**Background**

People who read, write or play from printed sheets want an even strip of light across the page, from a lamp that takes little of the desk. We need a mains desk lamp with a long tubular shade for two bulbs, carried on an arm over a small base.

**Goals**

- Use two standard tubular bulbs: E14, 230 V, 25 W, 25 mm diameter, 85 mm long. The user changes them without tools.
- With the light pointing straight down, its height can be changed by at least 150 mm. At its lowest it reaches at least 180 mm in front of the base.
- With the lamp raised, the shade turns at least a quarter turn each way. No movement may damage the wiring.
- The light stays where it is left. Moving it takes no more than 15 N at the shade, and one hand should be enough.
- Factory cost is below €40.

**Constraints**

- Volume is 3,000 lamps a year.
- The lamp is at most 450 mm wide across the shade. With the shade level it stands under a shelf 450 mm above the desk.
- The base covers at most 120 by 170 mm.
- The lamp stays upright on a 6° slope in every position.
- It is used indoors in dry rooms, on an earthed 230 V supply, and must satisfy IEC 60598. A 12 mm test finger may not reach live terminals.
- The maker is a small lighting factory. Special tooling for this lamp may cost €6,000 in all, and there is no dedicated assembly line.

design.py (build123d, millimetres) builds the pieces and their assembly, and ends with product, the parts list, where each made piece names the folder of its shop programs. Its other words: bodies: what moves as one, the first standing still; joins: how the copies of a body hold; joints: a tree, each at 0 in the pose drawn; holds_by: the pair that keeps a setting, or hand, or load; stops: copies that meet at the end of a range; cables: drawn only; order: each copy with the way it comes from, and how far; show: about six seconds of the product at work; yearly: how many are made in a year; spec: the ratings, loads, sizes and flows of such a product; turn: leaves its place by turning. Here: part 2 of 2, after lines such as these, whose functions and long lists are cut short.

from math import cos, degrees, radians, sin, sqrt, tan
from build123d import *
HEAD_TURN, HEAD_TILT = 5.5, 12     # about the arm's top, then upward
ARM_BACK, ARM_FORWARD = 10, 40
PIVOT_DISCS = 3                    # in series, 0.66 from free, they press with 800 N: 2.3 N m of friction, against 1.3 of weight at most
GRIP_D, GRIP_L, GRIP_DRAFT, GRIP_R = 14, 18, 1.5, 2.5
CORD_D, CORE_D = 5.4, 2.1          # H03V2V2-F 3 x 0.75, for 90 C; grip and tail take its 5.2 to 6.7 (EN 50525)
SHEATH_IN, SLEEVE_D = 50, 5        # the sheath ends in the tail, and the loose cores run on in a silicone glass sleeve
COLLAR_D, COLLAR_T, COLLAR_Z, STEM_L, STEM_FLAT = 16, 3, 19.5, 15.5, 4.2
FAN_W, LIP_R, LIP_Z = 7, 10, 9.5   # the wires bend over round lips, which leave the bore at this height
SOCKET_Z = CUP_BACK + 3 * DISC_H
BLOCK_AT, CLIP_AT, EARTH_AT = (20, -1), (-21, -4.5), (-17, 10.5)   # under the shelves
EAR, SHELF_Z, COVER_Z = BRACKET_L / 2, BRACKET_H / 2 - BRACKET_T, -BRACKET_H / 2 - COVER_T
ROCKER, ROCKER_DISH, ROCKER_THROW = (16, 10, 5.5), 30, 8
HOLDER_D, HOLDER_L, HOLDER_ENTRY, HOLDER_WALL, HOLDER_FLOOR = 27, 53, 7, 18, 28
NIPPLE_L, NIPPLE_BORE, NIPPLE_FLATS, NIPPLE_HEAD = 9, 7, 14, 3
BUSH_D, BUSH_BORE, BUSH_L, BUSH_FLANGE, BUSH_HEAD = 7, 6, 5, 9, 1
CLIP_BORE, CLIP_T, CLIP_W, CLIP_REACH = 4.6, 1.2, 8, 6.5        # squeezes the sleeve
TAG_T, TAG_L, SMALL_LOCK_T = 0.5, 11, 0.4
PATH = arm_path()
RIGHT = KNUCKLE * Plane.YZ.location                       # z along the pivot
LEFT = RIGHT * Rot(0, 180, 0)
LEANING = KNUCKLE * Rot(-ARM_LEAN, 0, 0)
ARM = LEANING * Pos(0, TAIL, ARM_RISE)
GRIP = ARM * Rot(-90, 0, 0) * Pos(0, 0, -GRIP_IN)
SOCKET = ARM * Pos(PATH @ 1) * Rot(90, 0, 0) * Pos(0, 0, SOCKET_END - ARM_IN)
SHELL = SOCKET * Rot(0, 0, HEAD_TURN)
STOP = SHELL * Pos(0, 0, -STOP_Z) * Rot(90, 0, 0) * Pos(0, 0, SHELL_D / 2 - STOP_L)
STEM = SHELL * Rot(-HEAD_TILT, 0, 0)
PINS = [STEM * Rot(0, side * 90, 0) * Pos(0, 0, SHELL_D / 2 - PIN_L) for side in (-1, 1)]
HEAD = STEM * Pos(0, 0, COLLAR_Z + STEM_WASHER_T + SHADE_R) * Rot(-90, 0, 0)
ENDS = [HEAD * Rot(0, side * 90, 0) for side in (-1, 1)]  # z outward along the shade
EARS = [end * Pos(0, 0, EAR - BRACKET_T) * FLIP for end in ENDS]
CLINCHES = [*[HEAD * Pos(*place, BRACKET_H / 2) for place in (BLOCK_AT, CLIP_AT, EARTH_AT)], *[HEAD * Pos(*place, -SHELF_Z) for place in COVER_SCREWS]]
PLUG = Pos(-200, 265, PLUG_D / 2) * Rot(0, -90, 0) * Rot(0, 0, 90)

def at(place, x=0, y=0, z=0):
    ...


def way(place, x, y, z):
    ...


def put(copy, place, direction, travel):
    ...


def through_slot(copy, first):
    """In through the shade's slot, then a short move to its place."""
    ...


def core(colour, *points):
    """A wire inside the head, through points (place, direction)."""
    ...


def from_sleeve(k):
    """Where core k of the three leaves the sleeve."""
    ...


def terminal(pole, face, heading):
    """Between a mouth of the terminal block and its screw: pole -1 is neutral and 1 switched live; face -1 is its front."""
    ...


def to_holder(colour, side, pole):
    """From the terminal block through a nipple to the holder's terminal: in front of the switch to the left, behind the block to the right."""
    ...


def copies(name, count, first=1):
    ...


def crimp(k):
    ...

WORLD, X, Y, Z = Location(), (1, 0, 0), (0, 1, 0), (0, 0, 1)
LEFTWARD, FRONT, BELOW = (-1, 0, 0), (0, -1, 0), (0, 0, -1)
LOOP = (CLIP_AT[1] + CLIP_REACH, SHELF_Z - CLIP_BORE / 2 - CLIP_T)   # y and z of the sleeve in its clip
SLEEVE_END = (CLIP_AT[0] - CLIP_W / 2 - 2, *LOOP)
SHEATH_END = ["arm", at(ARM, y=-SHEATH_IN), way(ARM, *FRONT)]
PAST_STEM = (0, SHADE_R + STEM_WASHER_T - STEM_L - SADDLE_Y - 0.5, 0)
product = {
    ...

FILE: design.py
    "cables": [
        {"d": CORD_D, "finish": "black plastic", "through": [
            ["base", at(PLUG), X], ["base", [-107, 257, CORD_D / 2], [1, -0.4, 0]], ["base", [-66, 206, CORD_D / 2], [0.3, -1, 0]],
            ["base", [-41, 148, CORD_D / 2], [1, -0.6, 0]],
            ["arm", at(GRIP, z=GRIP_L), way(GRIP, *BELOW)], ["arm", at(ARM), way(ARM, *FRONT)], SHEATH_END]},
        # The sleeve is the cores' second insulation. Clipped in the head, it twists along the arm and spares the terminals
        {"d": SLEEVE_D, "finish": "white silicone", "through": [
            SHEATH_END, *[["arm", at(ARM, *PATH @ (k / 12)), way(ARM, *PATH % (k / 12))] for k in range(3, 13)],
            ["arm", at(SOCKET, z=-SOCKET_Z), way(SOCKET, *Z)],
            *[["head", at(STEM, z=z), way(STEM, *Z)] for z in (LIP_Z, COLLAR_Z + STEM_L + BUSH_HEAD)],
            ["head", at(HEAD, -7, LOOP[0], 3), way(HEAD, -1, 0, 0.6)],
            *[["head", at(HEAD, x, *LOOP), way(HEAD, *LEFTWARD)] for x in (CLIP_AT[0] + CLIP_W / 2, SLEEVE_END[0])]]},
        # Live through the switch and neutral straight to the block, each with a slack loop; both holders in parallel on silicone wire
        core("brown", from_sleeve(1), ((-27, -14, 9), X), ((-5, -7, 20), (1, 0.5, 0.3)), (crimp(0), BELOW)),
        core("brown", (crimp(1), Z), ((12, -7, 20), (1, -0.5, -0.3)), ((22, -16, 11), (1, 0, -0.5)), *terminal(1, -1, 1)),
        core("blue", from_sleeve(2), ((-27, -14, 6), X), ((9, -15, 8), X), *terminal(-1, -1, 1)),
        *[to_holder(colour, side, pole) for colour, pole in (("brown", 1), ("blue", -1)) for side in (-1, 1)],
        # Earth to a screw of its own, with the most slack, so that a cord that slips pulls it taut last (IEC 60598-1);
        # shade, cover and swivel are earthed from the bracket through bare, clamped faces
        core("#9acd32", from_sleeve(0), ((-32, 4, 3), BELOW), ((-27, 9.5, -6), Y), ((-34, 14, 4), Z),
             ((EARTH_AT[0] - TAG_L, EARTH_AT[1], SHELF_Z - 1.5), X)),
    ],

    "order": [
        {"group": "swivel", "steps": [
            {"put": ["Swivel shell-1"]}, put("Swivel socket-1", SHELL, Z, 40), put("Stop pin-1", STOP, Z, 10),
            *[put(copy, SHELL, Z, 40) for copy in (*copies("Swivel disc spring", 3), "Swivel cup-1", "Swivel ball-1")],
            *[put(copy, place, Z, 10) for copy, place in zip(copies("Cross pin", 2), PINS)]]},
        {"group": "arm", "steps": [
            {"put": ["Arm-1"]}, put("Knuckle top-1", LEANING, BELOW, 20), put("@swivel", SOCKET, Z, 20), put("Grip nut-1", GRIP, Z, 20),
            {"put": ["Cord grip-1", "Cord grip screw-1"], "from": way(GRIP, *Z), "travel": 20}]},
        {"group": "fittings", "steps": [
            {"put": ["Bracket-1"]}, {"put": copies("Clinch nut", len(CLINCHES)), "from": way(HEAD, *Z), "travel": 5},
            *[step for k, ear in enumerate(EARS, 1) for step in (
                *[{"put": [copy], "path": [way(ear, 0, 0, NIPPLE_L + 1), way(HEAD, 0, -30, 0)]} for copy in (f"Lock washer-{k + 2}", f"Nipple-{k}")],
                put(f"Lamp holder-{k}", ear, BELOW, 20))],
            put("Terminal block-1", HEAD, FRONT, 30), put("Block screw-1", HEAD, BELOW, 30)]},
        {"group": "switch", "steps": [{"put": ["Switch-1", "Rocker-1"]}, {"put": copies("Receptacle", 2), "from": way(HEAD, *Z), "travel": 10}]},
        {"put": ["Weight-1"]}, put("Base cover-1", WORLD, Z, 50), put("Knuckle foot-1", WORLD, Z, 30),
        *[put(copy, WORLD, BELOW, 40) for copy in ("Lock washer-1", "Lamp nut-1", "Pad-1")],
        put("Friction washer-1", WORLD, X, 15), put("@arm", WORLD, X, 70),
        *[put(copy, LEFT, Z, 25) for copy in (*copies("Pivot disc spring", PIVOT_DISCS), "Pivot shim-1", "Pivot screw-1")], put("Lock screw-1", RIGHT, Z, 15),
        put("Stem washer-1", STEM, Z, 20), put("Shade-1", STEM, Z, 20), through_slot("Saddle-1", (0, -STEM_L, 0)),
        {"put": ["@fittings"], "path": [way(HEAD, *PAST_STEM), way(HEAD, 350, 0, 0)]},
        *[through_slot(copy, PAST_STEM) for copy in ("Lock washer-2", "Lamp nut-2")],
        *[put(f"End cap-{k}", end, Z, 15) for k, end in enumerate(ENDS, 1)],
        {"put": ["Plug-1"], "from": Z, "travel": 40},   # a draw wire pulls the sleeved cores up the arm, and the grip's screw is tightened
        through_slot("Wire bush-1", PAST_STEM),
        through_slot("Earth tag-1", (4, 0, -2)),        # crimped on its core beforehand
        *[put(copy, HEAD, BELOW, 45) for copy in ("Earth washer-1", "Earth screw-1", "Cord clip-1", "Clip screw-1")],
        *[put(copy, HEAD, BELOW, 40) for copy in ("Switch cover-1", *copies("Cover screw", 2), "@switch")],   # the switch is wired first, outside
        *[through_slot(f"Bulb-{k}", (side * (HOLDER_L - HOLDER_FLOOR + 1), 0, 0)) for k, side in ((1, -1), (2, 1))],
    ],
    "show": [
        {"move": {"switch": -2 * ROCKER_THROW}, "seconds": 0.4}, {"light": True, "seconds": 0.6},
        {"move": {"turn": -30}, "seconds": 0.8},
        {"move": {"turn": -HEAD_TURN, "tilt": 30}, "seconds": 1},
        {"move": {"swing": 30, "tilt": 0}, "seconds": 1.3},
        {"move": {"swing": -ARM_BACK, "tilt": 45}, "seconds": 1.3},
        {"move": {"swing": 0, "tilt": 0, "turn": 0}, "seconds": 1},
    ],
    "spec": {"volts": 230, "watts": 50, "ip": 20},
}
